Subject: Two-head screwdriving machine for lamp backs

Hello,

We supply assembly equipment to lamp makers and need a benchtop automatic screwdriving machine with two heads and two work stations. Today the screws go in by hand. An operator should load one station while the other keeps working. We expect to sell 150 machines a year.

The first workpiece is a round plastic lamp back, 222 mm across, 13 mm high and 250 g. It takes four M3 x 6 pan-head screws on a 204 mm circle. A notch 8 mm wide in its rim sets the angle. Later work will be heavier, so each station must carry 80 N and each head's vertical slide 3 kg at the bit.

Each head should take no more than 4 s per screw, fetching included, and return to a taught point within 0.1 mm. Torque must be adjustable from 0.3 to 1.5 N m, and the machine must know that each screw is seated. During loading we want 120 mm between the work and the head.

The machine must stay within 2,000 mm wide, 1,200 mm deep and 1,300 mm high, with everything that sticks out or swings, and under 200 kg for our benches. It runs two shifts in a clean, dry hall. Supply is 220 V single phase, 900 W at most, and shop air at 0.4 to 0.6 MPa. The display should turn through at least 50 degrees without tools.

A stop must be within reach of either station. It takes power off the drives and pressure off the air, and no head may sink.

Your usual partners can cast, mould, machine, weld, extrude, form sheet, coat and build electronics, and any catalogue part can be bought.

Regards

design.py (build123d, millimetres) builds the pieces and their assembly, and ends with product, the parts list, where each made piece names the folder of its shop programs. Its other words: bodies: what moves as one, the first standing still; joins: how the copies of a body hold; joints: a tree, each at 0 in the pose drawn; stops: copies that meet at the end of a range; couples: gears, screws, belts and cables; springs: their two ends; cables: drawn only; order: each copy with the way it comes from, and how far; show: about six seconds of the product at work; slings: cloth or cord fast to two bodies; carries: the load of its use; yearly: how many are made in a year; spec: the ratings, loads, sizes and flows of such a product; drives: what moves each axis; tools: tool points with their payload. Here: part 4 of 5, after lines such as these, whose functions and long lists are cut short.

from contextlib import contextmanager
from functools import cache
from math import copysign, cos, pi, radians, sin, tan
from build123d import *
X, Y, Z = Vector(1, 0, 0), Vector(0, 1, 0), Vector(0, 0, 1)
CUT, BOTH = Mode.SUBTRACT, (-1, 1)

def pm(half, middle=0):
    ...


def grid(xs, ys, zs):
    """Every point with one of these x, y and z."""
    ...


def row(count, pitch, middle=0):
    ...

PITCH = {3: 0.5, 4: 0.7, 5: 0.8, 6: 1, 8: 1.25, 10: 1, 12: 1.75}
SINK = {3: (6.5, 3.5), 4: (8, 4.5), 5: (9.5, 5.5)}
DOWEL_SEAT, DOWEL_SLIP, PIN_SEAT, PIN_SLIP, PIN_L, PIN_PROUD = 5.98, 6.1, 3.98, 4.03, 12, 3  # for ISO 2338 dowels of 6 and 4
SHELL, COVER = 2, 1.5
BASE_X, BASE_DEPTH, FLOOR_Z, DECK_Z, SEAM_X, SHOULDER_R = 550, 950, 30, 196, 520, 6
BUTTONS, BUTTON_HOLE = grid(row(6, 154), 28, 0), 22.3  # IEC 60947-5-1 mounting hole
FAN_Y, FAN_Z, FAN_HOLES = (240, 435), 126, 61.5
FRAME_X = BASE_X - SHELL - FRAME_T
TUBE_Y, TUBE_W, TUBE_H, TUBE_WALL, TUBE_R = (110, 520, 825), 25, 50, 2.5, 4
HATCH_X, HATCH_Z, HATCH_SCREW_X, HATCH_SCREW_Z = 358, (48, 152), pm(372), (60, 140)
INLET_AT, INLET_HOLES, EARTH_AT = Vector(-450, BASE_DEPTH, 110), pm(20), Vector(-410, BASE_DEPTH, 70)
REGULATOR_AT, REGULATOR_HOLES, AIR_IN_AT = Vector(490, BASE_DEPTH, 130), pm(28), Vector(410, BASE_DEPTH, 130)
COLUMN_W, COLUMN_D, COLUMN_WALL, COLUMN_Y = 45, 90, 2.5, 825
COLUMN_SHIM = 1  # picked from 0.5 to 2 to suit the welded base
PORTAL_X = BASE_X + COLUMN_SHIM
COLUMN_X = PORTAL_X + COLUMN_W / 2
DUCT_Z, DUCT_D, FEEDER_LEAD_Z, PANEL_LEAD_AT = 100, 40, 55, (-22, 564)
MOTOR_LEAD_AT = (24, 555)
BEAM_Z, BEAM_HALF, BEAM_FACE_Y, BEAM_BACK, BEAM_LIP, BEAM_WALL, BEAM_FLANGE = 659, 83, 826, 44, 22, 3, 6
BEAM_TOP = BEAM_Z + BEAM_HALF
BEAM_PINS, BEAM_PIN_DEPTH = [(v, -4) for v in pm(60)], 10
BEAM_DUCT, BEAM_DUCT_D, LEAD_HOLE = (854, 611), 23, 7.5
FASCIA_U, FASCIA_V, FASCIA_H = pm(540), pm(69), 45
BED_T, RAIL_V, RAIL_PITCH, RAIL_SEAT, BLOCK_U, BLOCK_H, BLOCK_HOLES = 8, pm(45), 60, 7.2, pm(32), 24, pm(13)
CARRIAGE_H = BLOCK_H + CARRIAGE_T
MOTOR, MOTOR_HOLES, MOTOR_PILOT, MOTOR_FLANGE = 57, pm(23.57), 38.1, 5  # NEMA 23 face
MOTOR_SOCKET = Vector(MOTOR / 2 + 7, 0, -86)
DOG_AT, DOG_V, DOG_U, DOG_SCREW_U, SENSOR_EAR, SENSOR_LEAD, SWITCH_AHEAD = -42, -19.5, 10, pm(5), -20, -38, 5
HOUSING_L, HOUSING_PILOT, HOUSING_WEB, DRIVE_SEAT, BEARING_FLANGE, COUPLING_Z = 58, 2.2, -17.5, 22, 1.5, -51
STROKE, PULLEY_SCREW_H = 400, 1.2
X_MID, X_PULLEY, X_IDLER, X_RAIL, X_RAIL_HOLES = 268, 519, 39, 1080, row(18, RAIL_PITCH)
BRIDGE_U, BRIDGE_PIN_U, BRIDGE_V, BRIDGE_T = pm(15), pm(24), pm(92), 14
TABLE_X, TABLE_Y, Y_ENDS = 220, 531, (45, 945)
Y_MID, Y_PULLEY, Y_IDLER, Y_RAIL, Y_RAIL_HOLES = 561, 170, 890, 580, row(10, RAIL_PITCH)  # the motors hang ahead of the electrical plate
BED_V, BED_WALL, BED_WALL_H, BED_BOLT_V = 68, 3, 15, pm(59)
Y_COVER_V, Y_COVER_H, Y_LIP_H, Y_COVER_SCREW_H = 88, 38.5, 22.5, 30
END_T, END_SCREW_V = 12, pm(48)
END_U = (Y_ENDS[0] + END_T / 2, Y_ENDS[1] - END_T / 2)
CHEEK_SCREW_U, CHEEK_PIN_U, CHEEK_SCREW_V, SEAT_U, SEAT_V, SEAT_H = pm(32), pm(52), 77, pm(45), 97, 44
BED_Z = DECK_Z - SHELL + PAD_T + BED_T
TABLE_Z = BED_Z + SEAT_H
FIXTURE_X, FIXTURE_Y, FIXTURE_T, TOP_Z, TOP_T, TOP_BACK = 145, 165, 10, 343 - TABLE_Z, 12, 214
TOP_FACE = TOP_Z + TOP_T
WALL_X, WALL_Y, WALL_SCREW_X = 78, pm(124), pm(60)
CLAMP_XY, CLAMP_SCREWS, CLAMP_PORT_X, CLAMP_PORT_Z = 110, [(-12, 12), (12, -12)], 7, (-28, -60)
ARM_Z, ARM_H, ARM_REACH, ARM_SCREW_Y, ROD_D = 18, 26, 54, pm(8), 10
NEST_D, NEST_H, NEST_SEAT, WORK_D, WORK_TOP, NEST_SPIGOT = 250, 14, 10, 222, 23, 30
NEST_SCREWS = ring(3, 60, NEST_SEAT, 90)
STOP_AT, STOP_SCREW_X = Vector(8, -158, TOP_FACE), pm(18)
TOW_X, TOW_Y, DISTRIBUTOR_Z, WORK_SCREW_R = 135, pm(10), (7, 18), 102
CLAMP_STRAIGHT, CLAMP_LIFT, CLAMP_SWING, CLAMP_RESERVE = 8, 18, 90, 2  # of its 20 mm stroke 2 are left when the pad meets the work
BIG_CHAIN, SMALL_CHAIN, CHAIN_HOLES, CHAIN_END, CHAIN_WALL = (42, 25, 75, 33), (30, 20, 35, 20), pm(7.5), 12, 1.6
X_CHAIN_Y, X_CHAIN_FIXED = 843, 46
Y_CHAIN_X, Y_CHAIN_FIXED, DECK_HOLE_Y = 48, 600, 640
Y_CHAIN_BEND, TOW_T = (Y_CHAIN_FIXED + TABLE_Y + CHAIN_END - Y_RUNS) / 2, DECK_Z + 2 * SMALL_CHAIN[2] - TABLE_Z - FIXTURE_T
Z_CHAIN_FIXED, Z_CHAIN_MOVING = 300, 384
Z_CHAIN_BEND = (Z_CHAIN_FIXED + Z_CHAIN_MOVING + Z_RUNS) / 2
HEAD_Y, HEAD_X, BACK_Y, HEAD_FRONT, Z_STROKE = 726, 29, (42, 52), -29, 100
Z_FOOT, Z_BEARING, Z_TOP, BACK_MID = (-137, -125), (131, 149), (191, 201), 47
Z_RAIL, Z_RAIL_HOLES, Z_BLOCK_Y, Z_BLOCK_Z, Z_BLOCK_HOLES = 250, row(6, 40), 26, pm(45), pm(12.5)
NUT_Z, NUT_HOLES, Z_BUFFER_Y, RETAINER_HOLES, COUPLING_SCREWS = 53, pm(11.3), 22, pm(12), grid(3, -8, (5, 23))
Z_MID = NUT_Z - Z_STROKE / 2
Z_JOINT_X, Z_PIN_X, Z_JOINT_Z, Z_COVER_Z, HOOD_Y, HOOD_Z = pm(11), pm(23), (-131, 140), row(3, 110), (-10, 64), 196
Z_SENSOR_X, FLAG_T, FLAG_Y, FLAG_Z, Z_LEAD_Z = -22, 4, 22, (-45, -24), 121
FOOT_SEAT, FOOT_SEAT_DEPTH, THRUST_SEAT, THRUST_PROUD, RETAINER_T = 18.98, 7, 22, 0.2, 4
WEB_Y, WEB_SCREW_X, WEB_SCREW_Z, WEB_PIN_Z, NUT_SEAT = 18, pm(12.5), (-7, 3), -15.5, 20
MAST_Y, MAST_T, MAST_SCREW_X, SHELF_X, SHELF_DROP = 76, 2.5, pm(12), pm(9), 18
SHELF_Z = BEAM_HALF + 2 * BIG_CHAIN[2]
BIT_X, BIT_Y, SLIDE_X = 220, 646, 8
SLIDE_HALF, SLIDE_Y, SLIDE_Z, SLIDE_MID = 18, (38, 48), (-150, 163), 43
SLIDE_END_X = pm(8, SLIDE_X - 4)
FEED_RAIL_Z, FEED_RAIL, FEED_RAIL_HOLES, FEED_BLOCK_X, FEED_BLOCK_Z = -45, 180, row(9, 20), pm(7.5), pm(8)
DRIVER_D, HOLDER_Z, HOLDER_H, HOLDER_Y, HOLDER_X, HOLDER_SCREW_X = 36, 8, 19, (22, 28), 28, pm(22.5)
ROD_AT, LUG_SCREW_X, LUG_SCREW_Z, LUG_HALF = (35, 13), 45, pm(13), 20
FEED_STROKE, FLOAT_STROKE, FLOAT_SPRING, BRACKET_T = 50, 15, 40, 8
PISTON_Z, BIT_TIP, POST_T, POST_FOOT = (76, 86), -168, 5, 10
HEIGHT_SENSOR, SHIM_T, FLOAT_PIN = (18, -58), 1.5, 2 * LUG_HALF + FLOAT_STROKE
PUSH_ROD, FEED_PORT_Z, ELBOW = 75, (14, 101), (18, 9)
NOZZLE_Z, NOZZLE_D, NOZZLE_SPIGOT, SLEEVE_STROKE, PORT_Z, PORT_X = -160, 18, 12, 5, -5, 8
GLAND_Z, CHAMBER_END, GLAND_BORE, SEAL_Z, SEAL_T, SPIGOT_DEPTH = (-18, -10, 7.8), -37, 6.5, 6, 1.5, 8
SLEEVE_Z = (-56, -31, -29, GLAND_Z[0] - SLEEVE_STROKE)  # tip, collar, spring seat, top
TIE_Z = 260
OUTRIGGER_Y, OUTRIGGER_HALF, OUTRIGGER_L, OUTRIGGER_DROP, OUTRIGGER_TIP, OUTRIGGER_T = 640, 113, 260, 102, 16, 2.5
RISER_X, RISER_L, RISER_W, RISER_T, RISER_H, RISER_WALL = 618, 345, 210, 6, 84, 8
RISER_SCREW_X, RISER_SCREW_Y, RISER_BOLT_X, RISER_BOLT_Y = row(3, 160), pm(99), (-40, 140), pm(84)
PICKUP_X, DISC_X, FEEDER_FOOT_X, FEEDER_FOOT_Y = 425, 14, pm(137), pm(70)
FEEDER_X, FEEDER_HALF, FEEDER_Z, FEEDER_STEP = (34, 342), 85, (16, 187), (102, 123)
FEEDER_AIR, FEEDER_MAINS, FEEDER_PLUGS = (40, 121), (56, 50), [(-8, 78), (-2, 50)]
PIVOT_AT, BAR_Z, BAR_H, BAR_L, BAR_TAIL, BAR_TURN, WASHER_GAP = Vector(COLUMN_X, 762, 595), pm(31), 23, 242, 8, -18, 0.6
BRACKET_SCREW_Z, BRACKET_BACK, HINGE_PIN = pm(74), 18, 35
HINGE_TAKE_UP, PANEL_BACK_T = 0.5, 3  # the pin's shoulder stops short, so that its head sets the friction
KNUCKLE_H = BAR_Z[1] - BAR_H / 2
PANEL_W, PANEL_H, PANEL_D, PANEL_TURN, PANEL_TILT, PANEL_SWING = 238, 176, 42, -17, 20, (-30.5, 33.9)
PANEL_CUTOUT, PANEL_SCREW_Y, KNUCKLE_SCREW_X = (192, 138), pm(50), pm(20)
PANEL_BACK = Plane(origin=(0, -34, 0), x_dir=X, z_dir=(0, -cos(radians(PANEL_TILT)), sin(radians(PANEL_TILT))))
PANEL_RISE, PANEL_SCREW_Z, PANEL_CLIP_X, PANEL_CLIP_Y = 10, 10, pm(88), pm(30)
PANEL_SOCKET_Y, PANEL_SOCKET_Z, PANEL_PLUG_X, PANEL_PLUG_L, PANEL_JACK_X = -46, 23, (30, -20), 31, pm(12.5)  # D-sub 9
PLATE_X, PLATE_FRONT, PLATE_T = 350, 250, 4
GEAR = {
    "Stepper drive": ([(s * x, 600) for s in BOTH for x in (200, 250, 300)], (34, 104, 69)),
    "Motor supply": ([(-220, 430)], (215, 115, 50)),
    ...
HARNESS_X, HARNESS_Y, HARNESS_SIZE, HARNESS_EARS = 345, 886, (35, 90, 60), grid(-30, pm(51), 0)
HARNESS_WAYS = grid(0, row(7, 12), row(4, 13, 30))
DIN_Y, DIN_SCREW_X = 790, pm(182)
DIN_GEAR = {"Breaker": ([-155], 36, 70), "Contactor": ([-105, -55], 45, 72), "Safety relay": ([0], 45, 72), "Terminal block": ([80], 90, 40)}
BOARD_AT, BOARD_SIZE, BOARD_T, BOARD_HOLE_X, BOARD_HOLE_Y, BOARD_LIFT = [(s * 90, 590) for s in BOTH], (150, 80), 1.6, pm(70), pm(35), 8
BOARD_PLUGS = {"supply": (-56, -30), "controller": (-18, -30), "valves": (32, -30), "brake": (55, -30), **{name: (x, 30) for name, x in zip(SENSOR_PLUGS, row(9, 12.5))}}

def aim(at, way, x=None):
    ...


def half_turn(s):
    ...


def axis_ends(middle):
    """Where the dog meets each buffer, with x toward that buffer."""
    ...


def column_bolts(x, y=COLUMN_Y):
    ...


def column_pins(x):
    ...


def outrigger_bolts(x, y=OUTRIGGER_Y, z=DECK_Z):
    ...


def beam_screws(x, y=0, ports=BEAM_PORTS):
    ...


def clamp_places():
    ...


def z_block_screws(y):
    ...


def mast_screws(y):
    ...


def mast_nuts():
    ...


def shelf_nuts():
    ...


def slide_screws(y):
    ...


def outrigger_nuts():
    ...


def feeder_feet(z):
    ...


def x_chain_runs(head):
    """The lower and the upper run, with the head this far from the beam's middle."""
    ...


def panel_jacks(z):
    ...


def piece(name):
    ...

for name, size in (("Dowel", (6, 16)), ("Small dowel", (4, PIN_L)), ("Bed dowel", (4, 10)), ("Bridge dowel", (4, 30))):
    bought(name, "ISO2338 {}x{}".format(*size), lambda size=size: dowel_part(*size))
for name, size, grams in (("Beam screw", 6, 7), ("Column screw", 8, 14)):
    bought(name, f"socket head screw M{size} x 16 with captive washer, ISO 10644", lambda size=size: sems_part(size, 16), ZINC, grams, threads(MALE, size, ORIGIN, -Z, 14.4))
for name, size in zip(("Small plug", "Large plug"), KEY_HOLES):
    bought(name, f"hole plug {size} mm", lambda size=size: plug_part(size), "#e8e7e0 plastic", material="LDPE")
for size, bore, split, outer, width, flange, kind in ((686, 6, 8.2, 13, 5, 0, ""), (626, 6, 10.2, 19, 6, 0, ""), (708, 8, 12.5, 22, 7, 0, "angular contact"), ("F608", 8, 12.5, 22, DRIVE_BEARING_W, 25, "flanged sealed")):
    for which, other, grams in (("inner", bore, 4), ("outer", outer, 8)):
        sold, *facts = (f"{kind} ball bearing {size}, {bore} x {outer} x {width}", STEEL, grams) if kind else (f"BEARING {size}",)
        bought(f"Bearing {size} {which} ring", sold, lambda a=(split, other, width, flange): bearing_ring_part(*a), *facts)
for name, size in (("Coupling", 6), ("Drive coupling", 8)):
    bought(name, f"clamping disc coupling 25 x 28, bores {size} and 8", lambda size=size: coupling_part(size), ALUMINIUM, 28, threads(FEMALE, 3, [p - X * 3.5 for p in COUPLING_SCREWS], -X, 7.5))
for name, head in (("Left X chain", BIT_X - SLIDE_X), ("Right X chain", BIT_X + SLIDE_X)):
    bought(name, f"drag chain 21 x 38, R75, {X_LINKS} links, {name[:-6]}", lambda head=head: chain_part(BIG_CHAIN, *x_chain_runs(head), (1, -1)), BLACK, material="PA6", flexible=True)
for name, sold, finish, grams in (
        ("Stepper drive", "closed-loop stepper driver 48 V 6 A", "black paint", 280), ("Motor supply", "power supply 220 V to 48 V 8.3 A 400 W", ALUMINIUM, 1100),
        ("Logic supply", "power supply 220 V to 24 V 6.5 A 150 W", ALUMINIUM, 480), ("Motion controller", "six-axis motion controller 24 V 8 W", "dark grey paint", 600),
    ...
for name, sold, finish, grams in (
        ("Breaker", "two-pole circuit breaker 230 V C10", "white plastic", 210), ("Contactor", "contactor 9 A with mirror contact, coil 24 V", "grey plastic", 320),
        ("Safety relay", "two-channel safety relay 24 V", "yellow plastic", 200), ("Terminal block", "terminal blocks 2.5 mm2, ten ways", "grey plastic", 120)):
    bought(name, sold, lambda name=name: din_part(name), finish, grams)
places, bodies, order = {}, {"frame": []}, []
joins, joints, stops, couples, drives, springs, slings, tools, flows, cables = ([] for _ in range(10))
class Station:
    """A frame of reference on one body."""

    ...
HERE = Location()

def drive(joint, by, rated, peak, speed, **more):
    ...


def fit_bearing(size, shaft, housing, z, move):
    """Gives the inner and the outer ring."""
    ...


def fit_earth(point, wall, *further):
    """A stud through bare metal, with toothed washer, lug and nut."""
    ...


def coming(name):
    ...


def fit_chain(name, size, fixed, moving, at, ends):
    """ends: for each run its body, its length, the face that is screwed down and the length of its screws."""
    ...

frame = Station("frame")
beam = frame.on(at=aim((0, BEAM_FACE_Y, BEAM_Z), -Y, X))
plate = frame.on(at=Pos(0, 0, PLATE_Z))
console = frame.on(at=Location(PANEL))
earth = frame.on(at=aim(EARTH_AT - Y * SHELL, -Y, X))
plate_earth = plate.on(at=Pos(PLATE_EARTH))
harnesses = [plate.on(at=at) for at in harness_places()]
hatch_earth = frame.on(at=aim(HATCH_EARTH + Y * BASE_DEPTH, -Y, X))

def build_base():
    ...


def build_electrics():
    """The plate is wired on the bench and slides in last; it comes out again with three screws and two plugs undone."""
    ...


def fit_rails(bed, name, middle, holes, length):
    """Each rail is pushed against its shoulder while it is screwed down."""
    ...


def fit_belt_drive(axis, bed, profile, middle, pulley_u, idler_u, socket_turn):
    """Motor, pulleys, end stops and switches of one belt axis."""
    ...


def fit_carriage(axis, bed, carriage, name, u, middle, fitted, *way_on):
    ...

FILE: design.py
class Side:
    """One of the two three-axis robots, with its fixture and feeder."""

    def __init__(self, s):
        self.s, self.n = s, (3 + s) // 2
        n, self.head_x = self.n, s * BIT_X + SLIDE_X
        self.bed = frame.on(at=aim((s * TABLE_X, 0, BED_Z), Z, Y))
        self.table = Station(f"table {n}", Pos(s * TABLE_X, TABLE_Y, TABLE_Z))
        self.track = beam.on(at=half_turn(s))
        self.head = Station(f"head {n}", Pos(self.head_x, HEAD_Y, BEAM_Z))
        self.slide = Station(f"slide {n}", Pos(s * BIT_X, BIT_Y, BEAM_Z))
        self.feeder = frame.on(at=Pos(s * PICKUP_X, BIT_Y, DECK_Z + RISER_H) * half_turn(s))
        self.feeder_end = self.feeder.on(at=aim((FEEDER_X[1], 0, 0), X, Y))
        self.filter = self.slide.on(at=aim((-63, 0, -64), (-0.25, 0, 1)) if s < 0 else aim((41, -8, -40), (0.25, 0, 1)))

    def build_y_axis(self):
        bed, axis = self.bed, f"Y{self.n}"
        saddle = bed.on(self.table.body, Pos(TABLE_Y, 0, 0))
        with bed.group(f"{axis} bed", Z * 180):
            profile = bed.put("Y bed", HERE)
            bed.dowels(profile, "Bed dowel", grid(TUBE_Y[::2], 0, 0), -Z)
            bed.step([bed.copy("Y end plate", X * u) for u in END_U], Z * 30)
            bed.screws("Countersunk", 4, 16, grid(END_U, END_SCREW_V, -BED_T), -Z)
            fit_rails(bed, "Y rail", Y_MID, Y_RAIL_HOLES, 14)
            fitted = fit_belt_drive(axis, bed, profile, Y_MID, Y_PULLEY, Y_IDLER, 0)
        bed.screws("Button", 5, 20, grid(TUBE_Y, BED_BOLT_V, 0), Z)
        fit_carriage(axis, bed, saddle, "Saddle", TABLE_Y, Y_MID, fitted, X * -340, Z * 60)
        for k in BOTH:
            side = saddle.on(at=half_turn(k))
            with side.group(f"{coming('Cheek')} with dowel".lower(), Z * -5, Y * 40, Z * 55):
                side.dowels(side.put("Cheek", HERE), "Dowel", [(0, SEAT_V, SEAT_H - 9)], Z)
            side.screws("Cap", 5, 16, grid(CHEEK_SCREW_U, CHEEK_SCREW_V, CARRIAGE_H - SINK[5][1]), Z)
        bed.put("Y cover", HERE, Z * 50)
        for k in BOTH:
            bed.screws("Button", 3, 6, grid(END_U, k * Y_COVER_V, Y_COVER_SCREW_H), Y * k)

    def build_x_axis(self):
        axis, u = f"X{self.n}", abs(self.head_x)
        fitted = fit_belt_drive(axis, self.track, "Beam-1", X_MID, X_PULLEY, X_IDLER, -90 * self.s)
        fit_carriage(axis, self.track, self.track.on(self.head.body, Pos(u, 0, 0)), "X carriage", u, X_MID, fitted, X * 420)

    def build_column(self):
        s, out = self.s, X * self.s
        frame.dowels("Beam-1", "Small dowel", beam_screws(s * (PORTAL_X + PIN_PROUD - PIN_L), ports=BEAM_PINS), out)
        post = frame.on(at=Pos(s * COLUMN_X, COLUMN_Y, 0))
        with post.group(f"column {self.n}", out * 30):
            self.column = post.put("Left column" if s < 0 else "Right column", HERE)
            joins.append([post.put("Column cap", Z * BEAM_TOP, Z * 20), self.column, "weld"])  # TIG, ground flush
            joins.append([frame.put("Beam duct bush", aim((s * (PORTAL_X + COLUMN_WALL), *BEAM_DUCT), out), out * -10), self.column, "press"])
            post.put("Column grommet", aim((-s * COLUMN_W / 2, *MOTOR_LEAD_AT), -out), out * -10)
            post.put("Cable gland", aim((0, -COLUMN_D / 2, FEEDER_LEAD_Z), -Y), Y * -20)
            post.put("Gland nut", aim((0, COLUMN_WALL - COLUMN_D / 2, FEEDER_LEAD_Z), Y), Y * 10, Z * -50)
            if s > 0:
                post.put("Column grommet", aim((COLUMN_W / 2, *PANEL_LEAD_AT), X), X * 10)
                post.nuts(self.column, "Tube rivet nut", grid(0, -COLUMN_D / 2, [PIVOT_AT.Z + z for z in BRACKET_SCREW_Z]), -Y)
        frame.step([frame.copy("Beam screw", aim(p, out)) for p in beam_screws(s * (PORTAL_X + COLUMN_WALL))], out * (COLUMN_W + 20))

    def close_column(self):
        s, out, outer = self.s, X * self.s, self.s * (PORTAL_X + COLUMN_W)
        frame.put("Column shim", (s * (BASE_X + COLUMN_SHIM / 2), COLUMN_Y, 0), Z * 160)
        frame.step([frame.copy("Column screw", aim(p, out)) for p in column_bolts(s * (PORTAL_X + COLUMN_WALL))], out * (COLUMN_W + 20))
        joins.append([frame.put("Base duct bush", aim((s * FRAME_X, COLUMN_Y, DUCT_Z), -out), out * -260, Y * 170), f"Frame side-{self.n}", "press"])
        for name, points in (("Large plug", column_bolts(outer)), ("Small plug", beam_screws(outer))):
            joins.extend([plug, self.column, "snap"] for plug in frame.step([frame.copy(name, aim(p, out)) for p in points], out * 10))

    def build_head(self):
        head, axis = self.head, f"Z{self.n}"
        rotor, nut, back = head.on(f"{axis} screw"), head.on(self.slide.body, Pos(0, 0, NUT_Z)), BACK_Y[1] - SINK[4][1]
        lower, upper = (aim((0, BACK_Y[1], z), Y, X) for z in BRIDGE_V)
        head.put("Bridge", upper, Y * -40)  # it and the Z unit hang on the carriage's dowels until their screws are in
        with head.group(f"{axis} unit", Y * -60):
            spine = head.put("Z back plate", HERE)
            head.dowels(spine, "Small dowel", grid(Z_PIN_X, BACK_Y[0] + PIN_L - PIN_PROUD, Z_JOINT_Z), -Y)
            joins.append([head.put("Lead bush", aim((Z_SENSOR_X, BACK_Y[1], Z_LEAD_Z), Y), Y * 10), spine, "press"])
            face = head.on(at=aim((0, BACK_Y[0], 0), -Y, Z))
            face.put("Z rail", X * Z_MID, Z * 30)
            face.screws("Cap", 3, 12, grid([Z_MID + z for z in Z_RAIL_HOLES], 0, 5.5), Z)
            face.put("Home sensor", (NUT_Z, -Z_SENSOR_X, 0), Z * 30)
            face.screws("Button", 3, 6, [(NUT_Z + SENSOR_EAR, -Z_SENSOR_X, 2)], Z)
            for z in Z_BLOCK_Z:
                face.on(nut.body).put("Z guide block", X * (NUT_Z + z), X * 240)
            with nut.group(f"{axis} carriage set", Y * -30):
                carriage = nut.put("Z carriage", HERE)
                nut.dowels(carriage, "Small dowel", grid(WEB_SCREW_X, Z_BLOCK_Y, WEB_PIN_Z), -Y)
                nut.put("Nut bracket", HERE, Y * -20)
                nut.screws("Cap", 4, 10, grid(WEB_SCREW_X, Z_BLOCK_Y - SINK[4][1], WEB_SCREW_Z), Y)
            nut.screws("Cap", 3, 8, z_block_screws(WEB_Y + SINK[3][1]), -Y)
            nut.put("Z flag", X * -SLIDE_HALF, X * -20)
            nut.screws("Cap", 3, 10, grid(-SLIDE_HALF - FLAG_T, FLAG_Y, FLAG_Z), -X)
            with head.group(f"{axis} foot", Y * -30):
                foot = head.put("Z foot plate", HERE)
                joins.append([fit_bearing(626, rotor, head, Z_FOOT[1] - FOOT_SEAT_DEPTH, Z * 20)[1], foot, "press"])  # the screw's end floats in it
                low = head.put("Z buffer", (0, Z_BUFFER_Y, Z_FOOT[1]), Z * 15)
            head.screws("Cap", 4, 12, grid(Z_JOINT_X, back, Z_JOINT_Z[0]), Y)
            screw = head.step([rotor.copy("Ball screw"), nut.copy("Ball nut", Z * NUT_SEAT)], Z * 340)
            nut.screws("Cap", 4, 16, grid(NUT_HOLES, NUT_HOLES, NUT_SEAT + 8), Z)
            with head.group(f"{axis} thrust block", Y * -(PIN_PROUD + 0.2), Z * 80):
                head.put("Z bearing block", HERE)
                high = head.put("Z buffer", aim((0, Z_BUFFER_Y, Z_BEARING[0]), -Z), Z * -15)
            head.screws("Cap", 4, 12, grid(Z_JOINT_X, back, Z_JOINT_Z[1]), Y)
            for z in (14, 7):
                fit_bearing(708, rotor, head, Z_BEARING[1] - z, Z * 70)
            head.put("Bearing retainer", Z * Z_BEARING[1], Z * 60)
            head.screws("Cap", 3, 10, grid(RETAINER_HOLES, RETAINER_HOLES, Z_BEARING[1] + RETAINER_T), Z)
            rotor.put("Bearing locknut", Z * Z_BEARING[1], Z * 60)
            coupling = rotor.put("Coupling", Z * (Z_BEARING[1] + 15), Z * 40)
            with head.group(f"{axis} motor plate", Z * 20):
                head.dowels(head.put("Z motor plate", HERE), "Small dowel", grid(Z_PIN_X, BACK_MID, Z_TOP[0] + PIN_L - PIN_PROUD), -Z)
            head.screws("Cap", 4, 12, grid(Z_JOINT_X, BACK_MID, Z_TOP[1] - SINK[4][1]), Z)
            motor = head.step([body.copy(name, aim(Z * Z_TOP[1], -Z, -X)) for body, name in ((head, "Z stepper motor"), (rotor, "Z motor shaft"))], Z * 40)
            head.screws("Cap", 4, 12, grid(MOTOR_HOLES, MOTOR_HOLES, Z_TOP[1] + MOTOR_FLANGE), Z, locked=True)
            rotor.screws("Cap", 3, 10, [p + Z * (Z_BEARING[1] + 15) for p in COUPLING_SCREWS], X)
            joins.extend([coupling, shaft, "clamp"] for shaft in (screw[0], motor[1]))
            for k, hood in zip(BOTH, ("Left hood", "Right hood")):
                head.put(hood, HERE, X * (k * 40))
                head.put("Z cover", Rot(0, 90 - 90 * k, 0), X * (k * 30))
                head.screws("Button", 3, 6, grid(k * (HEAD_X + COVER), BACK_MID, Z_COVER_Z) + grid(k * (HEAD_X + COVER), HOOD_Y, HOOD_Z), X * k)
        head.screws("Cap", 5, 35, grid(BRIDGE_U, MAST_Y, BRIDGE_V[1]), Y)
        head.put("Bridge", lower, Z * -60)
        head.screws("Cap", 5, 35, grid(BRIDGE_U, MAST_Y, BRIDGE_V[0]), Y)
        head.put_with_nuts("Chain mast", HERE, [("Clinch nut M4", mast_nuts(), -Y)], Y * 30)
        head.screws("Button", 4, 8, mast_screws(MAST_Y + MAST_T), Y, locked=True)
        head.put_with_nuts("Chain shelf", Pos(0, 0, SHELF_Z), [("Clinch nut M4", shelf_nuts(), -Z)], Y * 30)
        head.screws("Button", 4, 8, grid(SHELF_X, MAST_Y + MAST_T + SHELL, SHELF_Z - SHELF_DROP), Y, locked=True)
        head.joint(axis, "slide", nut, Z, (0, Z_BLOCK_Y, NUT_Z), range=(-Z_STROKE, 0))  # over fixtures and feeders the controller ends the stroke sooner
        head.joint(f"{axis} screw", "hinge", rotor, Z, Z * Z_BEARING[1])
        stops.extend({"joint": axis, "at": at, "between": [carriage, end]} for at, end in ((-Z_STROKE, low), (0, high)))
        couples.append({"follows": f"{axis} screw", "drive": axis, "ratio": -360 / 20, "between": screw, "unit": True})
        drive(axis, motor, 195, 335, 300, brake=True)  # 0.7 N m at 900 rpm and 1.2 N m at rest, lead 20, efficiency 0.9

    def build_tool(self):
        slide, n, top = self.slide, self.n, SLIDE_Z[1] + BRACKET_T
        driver, spindle = slide.on(f"screwdriver {n}"), slide.on(f"spindle {n}")
        holder, rod = driver.on(at=Pos(0, 0, HOLDER_Z)), slide.on(f"feed rod {n}", Pos(*ROD_AT, 0))
        face, barrel = slide.on(at=aim((0, SLIDE_Y[0], 0), -Y, Z)), slide.on(at=Pos(*ROD_AT, top))
        slide.put("Slide plate", HERE, Y * -30)
        slide.screws("Cap", 4, 12, slide_screws(SLIDE_Y[0] + SINK[4][1]), -Y)
        face.put("Feed rail", X * FEED_RAIL_Z, Z * 20)
        face.screws("Cap", 3, 10, grid([FEED_RAIL_Z + z for z in FEED_RAIL_HOLES], 0, 3), Z)
        for name, h in (("Sensor shim", 0), ("Height sensor", SHIM_T)):
            face.put(name, (HEIGHT_SENSOR[1], -HEIGHT_SENSOR[0], h), Z * 20)
        face.screws("Button", 3, 10, [(HEIGHT_SENSOR[1] + SENSOR_EAR, -HEIGHT_SENSOR[0], SHIM_T + 2)], Z)
        slide.put("Cylinder bracket", Z * SLIDE_Z[1], Y * -60)
        slide.put("Chain post", HERE, Y * -60)
        slide.screws("Cap", 4, 25, grid(SLIDE_END_X, SLIDE_MID, top + POST_FOOT), Z, locked=True)
        cylinder = slide.step([barrel.copy("Feed cylinder"), rod.copy("Feed piston rod", Z * top)], Z * 60)
        barrel.put("Cylinder nut", Z * -BRACKET_T, Z * -40, Y * -40)
        for z in FEED_PORT_Z:
            fit_throttle(barrel.on(at=aim((9.5, 0, z), X, Y)))
        seat = HOLDER_Z + LUG_HALF
        push = rod.put("Push rod", Z * (seat + FLOAT_SPRING), Z * -12, Y * -40)  # locked against the piston rod's nut
        spring = rod.put("Float spring", Z * seat, Z * -30, Y * -40)
        with holder.group(f"holder {n}", Z * -185, Y * -60):
            face.on(driver.body).put("Feed guide block", X * HOLDER_Z)
            holder.put("Driver plate", HERE, Y * -20)
            holder.screws("Cap", 3, 5, grid(FEED_BLOCK_X, HOLDER_Y[0] + SINK[3][1], FEED_BLOCK_Z), -Y, locked=True)
            lug = holder.put("Feed lug", HERE, Y * -30)
            holder.screws("Cap", 4, 20, grid(LUG_SCREW_X, 7.5, LUG_SCREW_Z), -Y)
            saddle = holder.put("Driver saddle", HERE, Y * -40)
            holder.screws("Countersunk", 4, 12, grid(HOLDER_SCREW_X, HOLDER_Y[1], 0), Y)
        bolt = rod.put("Shoulder screw", aim(Z * (HOLDER_Z - LUG_HALF), -Z), Z * -80)
        springs.append({"copy": spring, "from": [driver.body, rod.point(Z * seat)], "to": [rod.body, rod.point(Z * (seat + FLOAT_SPRING))]})
        trim = (("Screwdriver case", HERE), ("Screwdriver nose", HERE), ("Screwdriver lever", HERE), ("Screwdriver switch", aim((0, -20.5, 137), -Y, X)),
                ("Screwdriver plate", aim((0, -20.5, 114), -Y, X)), ("Cord sleeve", (5, 0, 154)))
        unit = slide.step([driver.copy(*part) for part in trim] + [spindle.copy("Screwdriver spindle")], Y * -60)
        cap = holder.put("Driver cap", HERE, Y * -40)
        holder.screws("Cap", 4, 20, grid(HOLDER_SCREW_X, -13, 0), -Y)
        joins.extend([unit[0], half, "clamp"] for half in (saddle, cap))
        mount = slide.on(at=Pos(0, 0, NOZZLE_Z))
        nozzle = mount.on(at=half_turn(self.s))
        sleeve = nozzle.on(f"sleeve {n}")
        mount.put("Nozzle bracket", HERE, Z * -60)  # set on the bit with a centring bush; only the floating seal touches the bit
        mount.screws("Cap", 4, 12, grid(SLIDE_END_X, SLIDE_MID, SINK[4][1]), -Z, Z * -8, Y * 330)
        with nozzle.group(f"nozzle {n}", Z * -60):
            chamber = nozzle.put("Nozzle chamber", HERE)
            tip = sleeve.put("Suction sleeve", HERE, Z * 60)
            small = nozzle.put("Sleeve spring", Z * SLEEVE_Z[2], Z * 30)
            gland = nozzle.put("Nozzle gland", HERE, Z * 20)
            nozzle.put("Bit seal", Z * SEAL_Z, Z * 10)
            nozzle.put("Vacuum elbow", aim((PORT_X, 0, PORT_Z), X, Z), X * 15)
        mount.screws("Set", 4, 5, [(0, -5 - NOZZLE_SPIGOT / 2 + 0.02, SPIGOT_DEPTH / 2)], -Y)
        springs.append({"copy": small, "from": [sleeve.body, nozzle.point(Z * SLEEVE_Z[2])], "to": [slide.body, nozzle.point(Z * GLAND_Z[0])]})
        slide.joint(f"feed {n}", "slide", rod, Z, (*ROD_AT, top), range=(-FEED_STROKE, 0))
        rod.joint(f"float {n}", "slide", driver, Z, Z * HOLDER_Z, range=(0, FLOAT_STROKE))  # the holder runs on the feed rail; its float is counted from the rod
        driver.joint(f"spindle {n}", "hinge", spindle, -Z, Z * -75)
        nozzle.joint(f"sleeve {n}", "slide", sleeve, Z, Z * -34, range=(0, SLEEVE_STROKE))
        for joint, at, pair in (("feed", -FEED_STROKE, cylinder), ("feed", 0, cylinder), ("float", 0, [lug, bolt]), ("float", FLOAT_STROKE, [lug, push]),
                                ("sleeve", 0, [tip, chamber]), ("sleeve", SLEEVE_STROKE, [tip, gland])):
            stops.append({"joint": f"{joint} {n}", "at": at, "between": pair})
        drive(f"feed {n}", cylinder, 85, 105, 200)  # at 0.5 and 0.6 MPa
        drive(f"spindle {n}", [unit[0], unit[-1]], 0.35, 2, 6000)  # 37 W at the bit while it runs a screw down; the clutch trips at up to 2 N m
        flows.append({"of": "air", "bar": 0.5, "in": nozzle.point(0, 0, SLEEVE_Z[0] + 1), "out": nozzle.point(PORT_X - 4.2, 0, PORT_Z)})
        tools.append({"on": unit[-1], "at": slide.point(Z * BIT_TIP), "payload_kg": 3})

    def build_fixture(self):
        table, n = self.table, self.n
        with table.group(f"fixture frame {n}", Z * 20, Y * -750):
            table.put("Fixture base", HERE)
            table.step([table.copy("Fixture wall", Y * y) for y in WALL_Y], Z * 20)
            table.screws("Countersunk", 5, 20, grid(WALL_SCREW_X, WALL_Y, 0), -Z)
            table.put("Air distributor", Z * FIXTURE_T, Z * 100)
            table.screws("Button", 4, 8, grid(0, pm(36), FIXTURE_T + 2), Z)
            tow = table.on(at=Pos(-self.s * TOW_X, 0, FIXTURE_T) * half_turn(-self.s))
            tow.put("Tow plate", HERE, Z * 100)
            tow.screws("Cap", 4, 12, grid(0, TOW_Y, TOW_T - SINK[4][1]), Z)
        table.screws("Cap", 6, 20, grid(pm(SEAT_V), SEAT_U, FIXTURE_T), Z)
        clamps = []
        with table.group(f"fixture top {n}", Z * 5, Z * 85, Y * -750):
            table.put("Fixture plate", HERE)
            for k, at in enumerate(clamp_places()):
                seat, name = table.on(at=at), f"clamp {n}{'abcd'[k]}"
                piston, rod = seat.on(f"{name} piston"), seat.on(name)
                unit = seat.step([seat.copy("Swing cylinder"), piston.copy("Swing piston"), rod.copy("Swing piston rod"), seat.copy("Swing guide pin")], Z * -70)
                seat.screws("Countersunk", 4, 20, [(*p, TOP_T) for p in CLAMP_SCREWS], Z)
                hand = 1 if at.position.X * at.position.Y < 0 else -1
                for z in CLAMP_PORT_Z:
                    fit_throttle(seat.on(at=aim((CLAMP_PORT_X, -17, z), -Y, X * hand)))
                clamps.append((seat, piston, rod, unit, hand))
        table.screws("Countersunk", 5, 20, grid(WALL_SCREW_X, WALL_Y, TOP_FACE), Z)
        table.put("Nest", Z * TOP_FACE, Z * 60)
        table.screws("Countersunk", 5, 20, [p + Z * TOP_FACE for p in NEST_SCREWS], Z)
        table.put("Work stop", STOP_AT, Z * 60)
        table.screws("Countersunk", 3, 16, [STOP_AT + (x, 0, 7) for x in STOP_SCREW_X], Z)
        work = table.put("Workpiece", Z * TOP_FACE, Z * 50)
        joins.append([work, f"Nest-{n}", "rests"])
        for seat, piston, rod, unit, hand in clamps:
            arm = rod.on(at=Pos(0, 0, TOP_T + ARM_Z) * Rot(0, 0, 90 + 45 * hand))
            with arm.group(f"{arm.body} arm", Z * 40):
                halves = [arm.put("Clamp arm", HERE), arm.put("Clamp cap", HERE, X * -20)]
                pad = arm.put("Clamp pad", aim((ARM_REACH, 0, 9), -Z), Z * -20)
                arm.screws("Cap", 4, 12, grid(-5.5, ARM_SCREW_Y, ARM_H / 2), -X)
            joins.extend([unit[2], half, "clamp"] for half in halves)
            # The arm rises straight off the work; only then does the guide pin, in the rod's groove, swing it aside.
            lift, swing = arm.body, f"{arm.body} swing"
            seat.joint(lift, "slide", piston, Z, Z * -61, range=(0, CLAMP_LIFT))
            piston.joint(swing, "hinge", rod, Z, Z * -61, range=(0, CLAMP_SWING), after={lift: CLAMP_STRAIGHT}, holds_by=unit[2:])
            stops.extend({"joint": lift, "at": at, "between": pair} for at, pair in ((0, [pad, work]), (CLAMP_LIFT, unit[:2])))
            drive(lift, unit[:2], 115, 140, 60)  # on the piston's ring face, at 0.5 and 0.6 MPa

    def build_feeder(self):
        s, n, feeder, end = self.s, self.n, self.feeder, self.feeder_end
        arm = frame.on(at=Pos(s * BASE_X, OUTRIGGER_Y, DECK_Z) * half_turn(s))
        top = frame.on(at=Pos(s * RISER_X, OUTRIGGER_Y, DECK_Z + RISER_H))
        riser = top.on(at=Pos(0, 0, -RISER_H) * half_turn(s))
        arm.put_with_nuts("Outrigger", HERE, [("Clinch nut M5", outrigger_nuts(), -Z)], X * 60)
        arm.screws("Cap", 8, 14, outrigger_bolts(OUTRIGGER_T, 0, 0), X)
        with riser.group(f"riser {n}", Z * 60):
            riser.put("Riser sole", HERE)
            riser.step([riser.copy("Riser wall", Y * y) for y in RISER_SCREW_Y], Z * 20)
            riser.screws("Countersunk", 4, 12, grid(RISER_SCREW_X, RISER_SCREW_Y, 0), -Z)
        riser.screws("Button", 5, 12, grid(RISER_BOLT_X, RISER_BOLT_Y, RISER_T), Z, locked=True)
        disc = feeder.on(f"feeder disc {n}", Pos(DISC_X, 0, FEEDER_STEP[1] - 5))
        with top.group(f"feeder {n}", Z * 40):
            unit = feeder.step([feeder.copy(name) for name in ("Feeder track", "Feeder case", "Feeder lid")]
                               + [top.copy(name, p) for name in ("Feeder foot", "Feeder foot nut") for p in feeder_feet(0)]
                               + [end.copy("Feeder connector", p) for p in (FEEDER_AIR, *FEEDER_PLUGS)]
                               + [end.copy("Feeder switch", p) for p in ((22, 156, 0), (FEEDER_MAINS[0], 84, 3))]
                               + [end.copy("Feeder mains plug", FEEDER_MAINS), disc.copy("Feeder disc")])
            top.put("Riser top", HERE, Z * -20)
            top.screws("Cap", 5, 12, feeder_feet(-RISER_T), -Z, locked=True)
        top.screws("Countersunk", 4, 12, grid(RISER_SCREW_X, RISER_SCREW_Y, 0), Z)
        disc.on("frame").joint(f"escapement {n}", "hinge", disc, Z)
        drive(f"escapement {n}", [unit[0], unit[-1]], 0.05, 0.1, 360)

    def build_chains(self):
        s, head = self.s, self.head
        lower, upper = x_chain_runs(abs(self.head_x))
        self.chain_bend = X_CHAIN_FIXED + lower
        at = aim((s * self.chain_bend, X_CHAIN_Y, BEAM_TOP + BIG_CHAIN[1] / 2 + BIG_CHAIN[2]), Z, X * s)
        fit_chain("Left X chain" if s < 0 else "Right X chain", BIG_CHAIN, frame, head, at, [(frame, lower, 1, 8), (head, upper, -1, 6)])
        at = aim((0, MAST_Y + MAST_T + BIG_CHAIN[1] / 2 - BIG_CHAIN[2], Z_CHAIN_BEND), Y, Z)
        fit_chain("Z chain", BIG_CHAIN, head, self.slide, at, [(self.slide, Z_CHAIN_BEND - Z_CHAIN_MOVING, -1, 6), (head, Z_CHAIN_BEND - Z_CHAIN_FIXED, -1, 6)])
        at = aim((s * Y_CHAIN_X, Y_CHAIN_BEND, DECK_Z + SMALL_CHAIN[1] / 2 + SMALL_CHAIN[2]), Z, -Y)
        fit_chain("Y chain", SMALL_CHAIN, frame, self.table, at, [(frame, Y_CHAIN_FIXED - Y_CHAIN_BEND, 1, 6), (self.table, TABLE_Y + CHAIN_END - Y_CHAIN_BEND, -1, 8)])


def fit_throttle(port):
    port.step([port.copy("Speed controller"), port.copy("Speed controller needle")], Z * 15)


pivot = frame.on(at=Pos(PIVOT_AT))
bars = pivot.on("panel arm", Rot(0, 0, BAR_TURN))
knuckle = bars.on(at=Pos(BAR_L, 0, 0) * Rot(0, 0, PANEL_TURN - BAR_TURN))
panel = knuckle.on(at=Location(PANEL_BACK) * Pos(0, PANEL_RISE, 0))


def build_panel():
    bracket = pivot.put("Arm bracket", HERE, Y * -30)
    pivot.screws("Button", 5, 16, grid(0, BRACKET_BACK - 5, BRACKET_SCREW_Z), -Y)
    links = bars.step([bars.copy("Arm bar", Z * z) for z in BAR_Z], X * 40)
    knuckle.put("Knuckle", HERE, Y * -40)
    for s in BOTH:
        outside = KNUCKLE_H + BAR_H
        washer = pivot.put("Wave washer", aim(Z * (s * outside), Z * s), Y * -25)
        pivot.put("Hinge screw", aim(Z * (s * (KNUCKLE_H + HINGE_PIN + HINGE_TAKE_UP)), Z * s), Z * (s * 50))
        knuckle.put("Knuckle washer", aim(Z * (s * outside), Z * s), Z * (s * 10))
        knuckle.screws("Cap", 6, 35, [Z * (s * (outside + 1.6))], Z * s)
    panel.put("Panel back", HERE, Z * 30)
    panel.screws("Button", 5, 12, grid(KNUCKLE_SCREW_X, -PANEL_RISE, PANEL_BACK_T), Z)
    with panel.group("touch panel", Z * 40):
        panel.put("Panel housing", HERE)
        joins.append([*panel.step([panel.copy("Touch panel", Z * PANEL_D), panel.copy("Touch panel screen", Z * (PANEL_D + 5))], Z * 40), "glue"])
        panel.step([panel.copy("Panel clip", Pos(p) * half_turn(p.X / abs(p.X))) for p in grid(PANEL_CLIP_X, PANEL_CLIP_Y, PANEL_D)], Z * -50)
        panel.screws("Button", 3, 6, grid(PANEL_CLIP_X, PANEL_CLIP_Y, PANEL_D - 30), -Z)
    for s in BOTH:
        panel.screws("Button", 3, 5, grid(s * PANEL_W / 2, PANEL_SCREW_Y, PANEL_SCREW_Z), X * s)
    for name, x in zip(("Panel data plug", "Panel supply plug"), PANEL_PLUG_X):
        panel.put(name, (x, PANEL_SOCKET_Y, PANEL_SOCKET_Z), Y * -60)
    panel.screws("Cap", 3, 35, [p - Y * PANEL_PLUG_L for p in panel_jacks(0)], -Y)
    pivot.joint("panel swing", "hinge", bars, Z, range=PANEL_SWING, holds_by=[washer, links[1]])
    stops.extend({"joint": "panel swing", "at": at, "between": [links[1], bracket]} for at in PANEL_SWING)


sides = [Side(s) for s in BOTH]
build_base()
for side in sides:
    side.build_y_axis()
    side.build_fixture()
    frame.dowels(f"Frame side-{side.n}", "Dowel", column_pins(side.s * FRAME_X), X * side.s)
with frame.group("portal", Z * 230):  # built on the bench, and lowered until its notches stand on the dowels
    beam.put("Beam", HERE)
    fit_rails(beam, "X rail", 0, X_RAIL_HOLES, 16)
    for side in sides:
        side.build_x_axis()
    beam.step([beam.copy("Cover spacer", p) for p in grid(FASCIA_U, FASCIA_V, 0)], Z * 50)
    beam.put("Beam cover", HERE, Z * 30)
    beam.screws("Button", 4, 8, grid(FASCIA_U, FASCIA_V, FASCIA_H + COVER), Z)
    for side in sides:
        side.build_column()
for side in sides:
    side.close_column()
for side in sides:
    side.build_head()
    side.build_tool()
    side.build_feeder()
    side.build_chains()
build_panel()
for side in sides:
    side.filter.put("Vacuum filter", HERE, Y * -40)  # hangs in its tube
    joins.append([side.slide.put("Cable tie", Z * TIE_Z, in_place="tied"), f"Chain post-{side.n}", "tie"])
build_electrics()
with frame.group("hatch", Y * 70):
    frame.put("Hatch", Y * BASE_DEPTH)
    fit_earth(hatch_earth, COVER)
frame.screws("Button", 4, 6, grid(HATCH_SCREW_X, BASE_DEPTH + COVER, HATCH_SCREW_Z), Y)


# Cables and air tubes
#
# Supply rails
#   220 V, 4 A:   inlet with switch and fuse T6.3 A in the live core > breaker C10 > filter > terminal block > two contactors in series
#   Earth:        inlet > stud on the rear panel > terminal block > electrical plate > hatch; supplies and feeders by the third core of their cords
#   48 V, 8.3 A:  motor supply, behind the contactors > six stepper drives (2 x 1 mm2 each)
#   30 V, 2 A:    one supply for each screwdriver, behind the contactors
#   24 V, 6.5 A:  logic supply > controller, touch panel, two fans, safety relay (and through its contacts the dump valve and the two interface boards)
#   Air, 0.5 MPa: filter regulator > dump valve > valve manifold
# Both stop buttons and the reset button go to the safety relay, which drops both contactors, the dump valve and the boards' 24 V and tells the controller:
# drives, screwdrivers and feeders lose power, the Z brakes close and all cylinders are vented. The double-solenoid valves stay as they were, so no cylinder reverses.
# The relay resets only if the contactors' mirror contacts and the dump valve's pressure switch say that they dropped; the air then comes back slowly.
# Start and pause buttons go to inputs of the controller, which sends step and direction to each drive and start to each screwdriver supply.
# Every line that leaves the electrical plate goes through the harness plug of its side. On each side
#   Y motor and encoder (4 A):        its drive, one 8 mm hybrid cable under the deck
#   X motor and encoder (4 A):        its drive, one 8 mm hybrid cable up the column
#   Z motor, encoder (4 A) and brake: its drive, one 8 mm hybrid cable through the X chain; the board's brake output feeds its brake pair
#   Screwdriver (2 A) and its clutch signal: its supply, 6 mm cord through the X and Z chains
#   X, Y and Z home switches, X and Y limit switches, height sensor, clamp reed switches, vacuum switch, feeder's screw-ready barrier: one plug each on the board
#   Clamp and feed valves (5/2, two coils each), suction and blow valves (3/2, shut without power): six outputs of the board
#   Feeder (220 V, 15 W):             mains from behind the contactors, run signal from the controller, air from the blow valve

LEAD, WRAPPED, TUBE, SIGNAL, EARTH = "black rubber", "#c9cbe0 plastic", "#f4f4f0 plastic", "grey plastic", "#7fb52a plastic"
TRAY_Z, HIGH_TRAY_Z, BAY_X = 141, 165, 420
FREE = 200  # a bend that hangs free is as wide as its legs allow
INNER_BOW = 98  # the right head's loops stay clear of the left head when both stand on their inner stops


def lay(d, finish, *paths):
    """A cable along these corners, each of them rounded."""
    corners = sum(paths, [])
    legs = [b[1] - a[1] for a, b in zip(corners, corners[1:])]
    halves = [0, *(tan(radians(a.get_angle(b)) / 2) for a, b in zip(legs, legs[1:])), 0]
    least = [half * max(3.2 * d, r % FREE) for half, (_, _, r) in zip(halves, corners)]
    spare = [(leg.length - least[k] - least[k + 1]) / (halves[k] + halves[k + 1] + 1e-9) for k, leg in enumerate(legs)]
    through = [[*corners[0][:2], legs[0].normalized()]]
    for k, (body, p, r) in enumerate(corners[1:], 1):
        reach = least[k] + halves[k] * min(*spare[k - 1:k + 1], r // FREE * FREE)
        for leg, s in zip(legs[k - 1:k + 1], BOTH):
            point = p + leg.normalized() * (s * reach)
            if (point - through[-1][1]).length > 0.5:
                through.append([body, point, leg.normalized()])
    cables.append({"d": d, "finish": finish, "through": through})


def lane(path, offset):
    """The way of one cable in a bundle; the offset is that at its start."""
    ways = [(b[1] - a[1]).normalized() for a, b in zip(path, path[1:])]
    offset, corners = Vector(offset), []
    for (body, p, r), a, b in zip(path, ways[:1] + ways, ways + ways[-1:]):
        mitre = offset - a * (offset.dot(b) / (1 + a.dot(b)))
        corners.append((body, p + mitre, r - offset.dot(b) if 0 < r < FREE else r))
        offset = mitre - b * mitre.dot(b)
    return corners


def port(name, k, copy=0):
    """A terminal or air port of a unit on the electrical plate."""
    if name in DIN_GEAR:
        spots, width, height = DIN_GEAR[name]
        return plate.point(spots[copy] + row(int(width / 9), 9)[k // 2], DIN_Y + pm(31)[k % 2], 0.7 * height)
    spots, (length, width, height) = GEAR[name]
    along = X if length > width else Y
    return plate.point(Vector(*spots[copy], height) + along * row(int(max(length, width) / 16), 16)[k])


def rise(p, level=TRAY_Z):
    return frame.path(p, (p.X, p.Y, level))


def jumper(d, finish, a, b, level=TRAY_Z):
    lay(d, finish, rise(a, level), rise(b, level)[::-1])


free_ways = [iter(HARNESS_WAYS[::s]) for s in BOTH]


def outlet(s, d, finish, source):
    """Lays a line on the plate from its source to the harness socket of one side; gives the start of its way on from the plug."""
    harness, way, level = harnesses[s > 0], next(free_ways[s > 0]), TRAY_Z + (5 - d) / 2
    lay(d, finish, rise(source, level), frame.path((s * 205, DIN_Y + 20, level)), harness.path(way - X * (HARNESS_SIZE[0] + 40), way - X * HARNESS_SIZE[0]))
    return harness.path(way + X * HARNESS_SIZE[0], way + X * (BAY_X - HARNESS_X - 6))


def line(s, d, finish, source, *paths):
    lay(d, finish, outlet(s, d, finish, source), *paths)

def wire_base():
    inlet = INLET_AT - Y * 26
    line(-1, 6, LEAD, port("Breaker", 3), frame.path((inlet.X, 880, 84), inlet - Y * 20, inlet))
    lay(3, EARTH, frame.path(inlet - Z * 14, inlet + (0, -20, -14)), earth.path((-9, 0, 44), (-9, 0, 7)))
    line(-1, 3, EARTH, port("Terminal block", 19), earth.path((9, 0, 30), (9, 0, 7)))
    jumper(3, EARTH, port("Terminal block", 18), plate_earth.point(-9, 0, 7), 128)
    lay(3, EARTH, plate_earth.path((9, 0, 7), (9, 0, 30)), frame.path((20, 865, 80), (20, 905, 90)), hatch_earth.path((9, 0, 40), (9, 0, 7)))  # slack to lay the hatch aside
    jumper(6, LEAD, port("Breaker", 2), port("Mains filter", 3), 132)
    jumper(6, LEAD, port("Mains filter", 0), port("Terminal block", 0), 138)
    jumper(5, LEAD, port("Terminal block", 1), port("Contactor", 5), 125)
    jumper(5, LEAD, port("Contactor", 4), port("Contactor", 5, 1), 138)
    jumper(5, LEAD, port("Contactor", 0, 1), port("Motor supply", 12))
    jumper(5, LEAD, port("Terminal block", 4), port("Logic supply", 0), 125)
    for k in range(2):
        jumper(3, SIGNAL, port("Safety relay", 1 + 2 * k), port("Contactor", 1, k), 118)  # coil and mirror contact
    jumper(3, SIGNAL, port("Safety relay", 0), port("Dump valve", 1), 122)  # coil and pressure switch
    jumper(8, TUBE, port("Dump valve", 3), port("Valve manifold", 4), 134)
    jumper(4, SIGNAL, port("Logic supply", 1), port("Safety relay", 8))
    jumper(4, SIGNAL, port("Logic supply", 2), port("Motion controller", 10), 108)
    jumper(3, SIGNAL, port("Safety relay", 5), port("Motion controller", 0) - Y * 4, 135)
    line(1, 8, TUBE, port("Dump valve", 0), frame.path((450, 850, 74), (450, 868, 128), AIR_IN_AT - Y * 40, AIR_IN_AT + Y * 28, REGULATOR_AT + (-20, 28, 0)))
    for k, y in enumerate(FAN_Y):
        line(-1, 3, LEAD, port("Logic supply", 7 + k), frame.path((-BAY_X, y, FAN_Z), (SHELL + 15 - BASE_X, y, FAN_Z)))
    inputs = [port(*end) for end in (("Motion controller", 3), ("Safety relay", 2), ("Safety relay", 4), ("Motion controller", 5), ("Safety relay", 6), ("Motion controller", 7))]
    for p, end in zip(BUTTONS, inputs):
        s = copysign(1, p.X)
        line(s, 4, SIGNAL, end, frame.path((s * BAY_X, 110, 100), (p.X, 85, 100)), console.path(p - Z * 60, p - Z * (SHELL + 44)))


def wire_side(side):
    s, k, head, slide, table = side.s, side.n - 1, side.head, side.slide, side.table
    plug = {name: plate.point(Vector(*BOARD_AT[k], BOARD_LIFT + BOARD_T) + Vector(p)) for name, p in BOARD_PLUGS.items()}
    y_drive, z_drive, x_drive = (lambda terminal, n=n: port("Stepper drive", terminal, 3 * k + n) for n in range(3))
    clamp_valve, feed_valve, vacuum_valve, blow_valve = (port("Valve manifold", 5 * k + n) for n in range(4))

    # In the base
    for n, drive_port in enumerate((y_drive, z_drive, x_drive)):
        jumper(5, LEAD, port("Motor supply", 4 + 3 * k + n), drive_port(0))
        jumper(4, SIGNAL, port("Motion controller", 5 + s * (3 + n)) + Y * 4, drive_port(1), TRAY_Z - 2)
    jumper(5, LEAD, port("Contactor", 2 + 2 * k, 1), port("Screwdriver supply", 3 - 3 * s, k), 132)
    jumper(3, SIGNAL, port("Motion controller", 5 + 4 * s) - Y * 4, port("Screwdriver supply", 3, k), 114)
    jumper(4, SIGNAL, port("Safety relay", 8 + s), plug["supply"], 135)
    jumper(5, SIGNAL, port("Motion controller", 5 + s), plug["controller"], 112)
    jumper(3, SIGNAL, plug["brake"], z_drive(3))
    jumper(5, SIGNAL, plug["valves"], feed_valve + (0, -25, -8), 133)
    jumper(3, SIGNAL, plug["vacuum"], port("Vacuum ejector", 0, k), 112)
    jumper(6, TUBE, vacuum_valve, port("Vacuum ejector", 1, k), 138)

    # Table
    socket = side.bed.point(MOTOR_SOCKET + (Y_PULLEY, 0, -BED_T - HOUSING_L))
    lay(8, LEAD, outlet(s, 5, LEAD, y_drive(5)), frame.path((s * BAY_X, socket.Y + 30, 90), socket + (s * 60, 30, 20), socket + Y * 30, socket))
    for end, name in enumerate(("Y limit", "Y home")):
        lead = sensor_lead(side.bed, Y_MID, end, -30)
        line(s, 3, LEAD, plug[name], frame.path((s * BAY_X, lead[0][1].Y, 120)), lead)
    x, low, high, bend = s * Y_CHAIN_X, DECK_Z + SMALL_CHAIN[1] / 2, DECK_Z + SMALL_CHAIN[1] / 2 + 2 * SMALL_CHAIN[2], Y_CHAIN_BEND - SMALL_CHAIN[2]
    under_deck = frame.path((s * BAY_X, DECK_HOLE_Y, 120), (s * PLATE_X, DECK_HOLE_Y, HIGH_TRAY_Z))
    chain = (frame.path((x, DECK_HOLE_Y, HIGH_TRAY_Z), (x, DECK_HOLE_Y, low)) + frame.path((x, bend, low), r=SMALL_CHAIN[2])
             + frame.on(table.body).path((x, bend, high), r=SMALL_CHAIN[2]) + frame.on(table.body).path((x, TABLE_Y + 62, high)))
    for n, z in zip(BOTH, DISTRIBUTOR_Z):
        z += FIXTURE_T
        line(s, 4, TUBE, clamp_valve + Y * (4 * n), under_deck, lane(chain, X * (4.2 * n)), table.path((0, 62, z), (0, 30, z)))
        for at in clamp_places():
            u, v = at.position.X / CLAMP_XY, at.position.Y / CLAMP_XY
            elbow = Vector(u * (CLAMP_XY + ELBOW[0]) - v * CLAMP_PORT_X, v * (CLAMP_XY + 17 + ELBOW[1]), TOP_Z + CLAMP_PORT_Z[n < 0])
            lay(4, TUBE, table.path(elbow, (u * 151, elbow.Y, elbow.Z), (u * 151, v * 80, z + 4), (u * 45, v * 12, z), (u * 18, v * 12, z), r=FREE))
    line(s, 4, WRAPPED, plug["clamped"], under_deck, chain, table.path((-s * 120, 62, 13), (-s * 120, -155, 13), (s * 138, -155, 13), (s * 138, -55, 13), (s * 120, -55, 55), (s * 120, 17 - CLAMP_XY, 55)))

    # Up the column, along the beam and through the X and Z chains
    def duct(y, z, x=COLUMN_X + 5):
        return frame.path((s * 480, COLUMN_Y + y, DUCT_Z + z), (s * x, COLUMN_Y + y, DUCT_Z + z))
    x, low, r = s * (COLUMN_X + 5), BEAM_TOP + BIG_CHAIN[1] / 2, BIG_CHAIN[2]
    top, behind, rear = low + 2 * r - BEAM_Z, X_CHAIN_Y - HEAD_Y, MAST_Y + MAST_T + BIG_CHAIN[1] / 2
    column = duct(-3, 6) + frame.path((x, COLUMN_Y - 3, 500), (x, BEAM_DUCT[0], 555), (x, *BEAM_DUCT))
    to_head = (column + frame.path((s * 14, *BEAM_DUCT), (s * 14, BEAM_DUCT[0], 705), (s * 14, X_CHAIN_Y, low)) + frame.path((s * (side.chain_bend + r), X_CHAIN_Y, low), r=r)
               + frame.on(head.body).path((s * (side.chain_bend + r), X_CHAIN_Y, low + 2 * r), r=r) + head.path((-s * 55, behind, top)))
    z_chain = (head.path((0, rear, top + 24)) + head.path((0, rear, Z_CHAIN_BEND + r), r=r)
               + head.on(slide.body).path((0, rear - 2 * r, Z_CHAIN_BEND + r), r=r) + head.on(slide.body).path((0, rear - 2 * r, Z_CHAIN_MOVING - 14)))
    to_slide = to_head + head.path((-s * 58, behind + 56, top + 14), (0, behind + 50, top + 28)) + z_chain
    socket, (y, z) = side.track.point(MOTOR_SOCKET.rotate(Axis.Z, -90 * s) + (X_PULLEY, 0, -BED_T - HOUSING_L)), MOTOR_LEAD_AT
    lay(8, LEAD, outlet(s, 5, LEAD, x_drive(5)), duct(12, 4), frame.path((x, COLUMN_Y + y, z), (s * (X_PULLEY - 10), COLUMN_Y + y, z), socket - Z * 36, socket))
    for end, name in enumerate(("X limit", "X home")):
        lead = sensor_lead(side.track, X_MID, end, -28)
        line(s, 3, LEAD, plug[name], lane(column + frame.path((lead[0][1].X, *BEAM_DUCT)), (0, 3 + 5 * end, 8 - 8 * end)), lead)
    socket = Z * Z_TOP[1] - MOTOR_SOCKET
    bow = [(-135, 80, 212), (-125, 12, 218)] if s < 0 else [(-INNER_BOW, 85, 218), (-INNER_BOW, 12, 224)]
    lay(8, WRAPPED, outlet(s, 5, LEAD, z_drive(5)), lane(to_head, (0, -4.5, 0)), head.path(*[(55, behind + 55, top), (-70, behind + 55, top + 24), (-70, 90, top + 24)] * (s < 0)),
        head.path(*bow, socket - X * 17, socket, r=FREE))
    line(s, 3, LEAD, plug["Z home"], lane(to_head, (0, 7.2, 3.2)),
        head.path((-s * 40, 110, 205), (42, 100, 170), (45, 64, Z_LEAD_Z), (Z_SENSOR_X, 64, Z_LEAD_Z), (Z_SENSOR_X, 30, Z_LEAD_Z), (Z_SENSOR_X, BACK_Y[0] - 4, NUT_Z + 15), (Z_SENSOR_X, BACK_Y[0] - 4, NUT_Z + 4)))

    # On the slide
    line(s, 6, LEAD, port("Screwdriver supply", 3 + 3 * s, k), lane(to_slide, (0, 2.2, -3.3)),  # its bow is slack for the whole feed stroke
         slide.path((32 + 8 * s, -64, 330), (28 + 8 * s, -68, 262), r=FREE), slide.on(f"screwdriver {side.n}").path((5, 0, 228), (5, 0, 204), r=FREE))
    way = lane(to_slide, (0, 2.2, 3.3))
    slack = [(55, behind + 45, 275), (-105, behind + 30, 255), (-112, rear, 296)] if s < 0 else [(-70, behind, 190), (-INNER_BOW, 105, 215), (-85, rear, 275)]
    hang = [(0, 22, 200), (-76, 4, 110), (-76, 0, -10)] if s < 0 else [(16, -4, 300), (64, -12, 150), (58, -8, 28)]
    line(s, 6, TUBE, port("Vacuum ejector", 3, k), way[:len(to_head)], head.path(*slack, r=FREE), way[-len(z_chain):], slide.path(*hang, r=FREE), side.filter.path(Z * 30, Z * 20))
    elbow = Vector(s * (PORT_X + ELBOW[1]), 0, NOZZLE_Z + PORT_Z + ELBOW[0])
    lay(6, TUBE, side.filter.path(Z * -20, Z * -35, r=FREE), slide.path(elbow + Z * 15, elbow, r=FREE))
    for n, z in zip(BOTH, FEED_PORT_Z):
        elbow = Vector(ROD_AT[0] + 9.5 + ELBOW[1], ROD_AT[1] + ELBOW[0], SLIDE_Z[1] + BRACKET_T + z)
        line(s, 4, TUBE, feed_valve + Y * (4 * n), lane(to_slide, (0, -2.8, 6.2 * n)), slide.path((32, 24, 352), (elbow.X, 50 - 3 * n, 330), elbow + Y * (19 - 3 * n), elbow, r=FREE))
    line(s, 3, LEAD, plug["height"], lane(to_slide, (0, 7.2, -3.2)),
        slide.path((12, 24.5, 300), (12, 24.5, 150), (HEIGHT_SENSOR[0], SLIDE_Y[0] - 4, 110), (HEIGHT_SENSOR[0], SLIDE_Y[0] - 4, HEIGHT_SENSOR[1] + 4)))

    # Feeder
    aside, split = ((40, 35), (65, 48))[k]
    loop = (duct(1, -11, COLUMN_X) + frame.path((s * COLUMN_X, COLUMN_Y - 28, FEEDER_LEAD_Z), (s * COLUMN_X, 720, FEEDER_LEAD_Z))
            + side.feeder.path((395, aside, -118), (436, aside, -35), r=70))
    lay(13, WRAPPED, frame.path((s * COLUMN_X, COLUMN_Y - COLUMN_D / 2 + 8, FEEDER_LEAD_Z)), loop[-3:], side.feeder.path((437, split, 5)))  # spiral wrap round the feeder's leads
    for d, finish, source, offset, (u, z), length in ((6, LEAD, port("Contactor", 6 + 2 * k, 1), (0, -3, 0), FEEDER_MAINS, 44), (6, TUBE, blow_valve, (0, 3, 0), FEEDER_AIR, 30),
                                                      (4, LEAD, plug["screw ready"], (0, 0, 4.1), FEEDER_PLUGS[0], 30), (4, LEAD, port("Motion controller", 7 + k) - Y * 4, (0, 0, -4.1), FEEDER_PLUGS[1], 30)):
        line(s, d, finish, source, lane(loop, offset), side.feeder_end.path((u, z, 96), (u, z, length), r=FREE))
    if s > 0:
        y, z = COLUMN_Y + PANEL_LEAD_AT[0], PANEL_LEAD_AT[1]
        low, back = PANEL_SOCKET_Y - PANEL_PLUG_L + 10, PANEL_SOCKET_Z - 7.5
        to_panel = duct(-13, -6) + frame.path((COLUMN_X - 5, y, z), (COLUMN_X + 45, y, z)) + bars.path((70, 16, BAR_Z[0]), (BAR_L - 110, 16, BAR_Z[0]))
        for d, source, offset, u in zip((5, 4), (port("Motion controller", 5) + Y * 4, port("Logic supply", 3)), (2, -2.5), PANEL_PLUG_X):
            line(s, d, SIGNAL, source, lane(to_panel, Z * offset), panel.path((u - 40, low, -62), (u, low, -62), (u, low, back)))


def sensor_lead(bed, middle, end, under):
    return bed.on(at=axis_ends(middle)[end] * Pos(-SWITCH_AHEAD, 0, 0)).path((SENSOR_LEAD, 0, under), (SENSOR_LEAD, 0, 6), (-15, 0, 6))


wire_base()
for side in sides:
    wire_side(side)


# At work: each head fetches a screw from its feeder and drives it home, twice; the right table first goes out to be loaded

def both(name, value):
    return {f"{name}{side.n}": value for side in sides}


def clamps(lift):
    swing = CLAMP_SWING * max(0, lift - CLAMP_STRAIGHT) / (CLAMP_LIFT - CLAMP_STRAIGHT)
    return {f"clamp 2{k}{way}": value for k in "abcd" for way, value in (("", lift), (" swing", swing))}


def cycle(count, meanwhile, over_hole):
    """Z stops with the screw's tip in the hole; once the bit is on the head, Z follows the screw down."""
    landed, seated = (360 * (count * (SCREW_PROUD + SLEEVE_PRESS) - left) / PITCH[3] for left in (SLEEVE_PRESS, 0))
    moves = [(both("X", PICKUP_X - BIT_X), 0.6), (both("Z", PICK_Z), 0.3), (both("Z", 0), 0.3), ({**over_hole, **both("escapement ", 90 * count)}, 0.7),
             (both("Z", LAND_Z + SCREW_PROUD), 0.25), ({**both("feed ", -FEED_STROKE), **both("float ", SEATED_FLOAT)}, 0.25),
             ({**both("Z", LAND_Z), **both("spindle ", landed)}, 0.5),
             ({**both("Z", LAND_Z - SLEEVE_PRESS), **both("sleeve ", SLEEVE_PRESS), **both("spindle ", seated)}, 0.15),
             ({**both("Z", 0), **both("sleeve ", 0), **both("feed ", 0), **both("float ", 0)}, 0.35)]
    return [{"move": {**move, **meanwhile.get(k, {})}, "seconds": seconds} for k, (move, seconds) in enumerate(moves)]


UNDER_BIT, LOAD_Y = BIT_Y - TABLE_Y, Y_MID - STROKE / 2 - TABLE_Y + 2 * SWITCH_AHEAD
SLEEVE_TIP, SLEEVE_PRESS = NOZZLE_Z + SLEEVE_Z[0], 1
SCREW_PROUD = 4  # from sleeve to work when the tip of an M3 x 6 stands in the hole's lead-in
PICK_Z, LAND_Z = (z - BEAM_Z - SLEEVE_TIP for z in (DECK_Z + RISER_H + FEEDER_STEP[1] - 4.8, TABLE_Z + TOP_FACE + WORK_TOP))
SEATED_FLOAT = SLEEVE_TIP + SLEEVE_PRESS + 1 - (BIT_TIP - FEED_STROKE)  # in a seated head the bit stands 1 over the work, and the driver plate's edge at the height sensor
show = ([{"move": clamps(CLAMP_STRAIGHT), "seconds": 0.2}]
        + cycle(1, {0: {"Y1": UNDER_BIT, "Y2": LOAD_Y, **clamps(CLAMP_LIFT)}, 1: clamps(CLAMP_STRAIGHT), 2: clamps(0)}, {"X1": -WORK_SCREW_R, "X2": 0, "Y2": UNDER_BIT + WORK_SCREW_R})
        + cycle(2, {0: {"Y1": UNDER_BIT + WORK_SCREW_R, "Y2": UNDER_BIT}}, {"X1": 0, "X2": -WORK_SCREW_R}))

if __name__ == "__main__":
    assembly = Compound(children=[
        *[at * piece("Frame side") for at in places["Frame side"]],  # Frame side
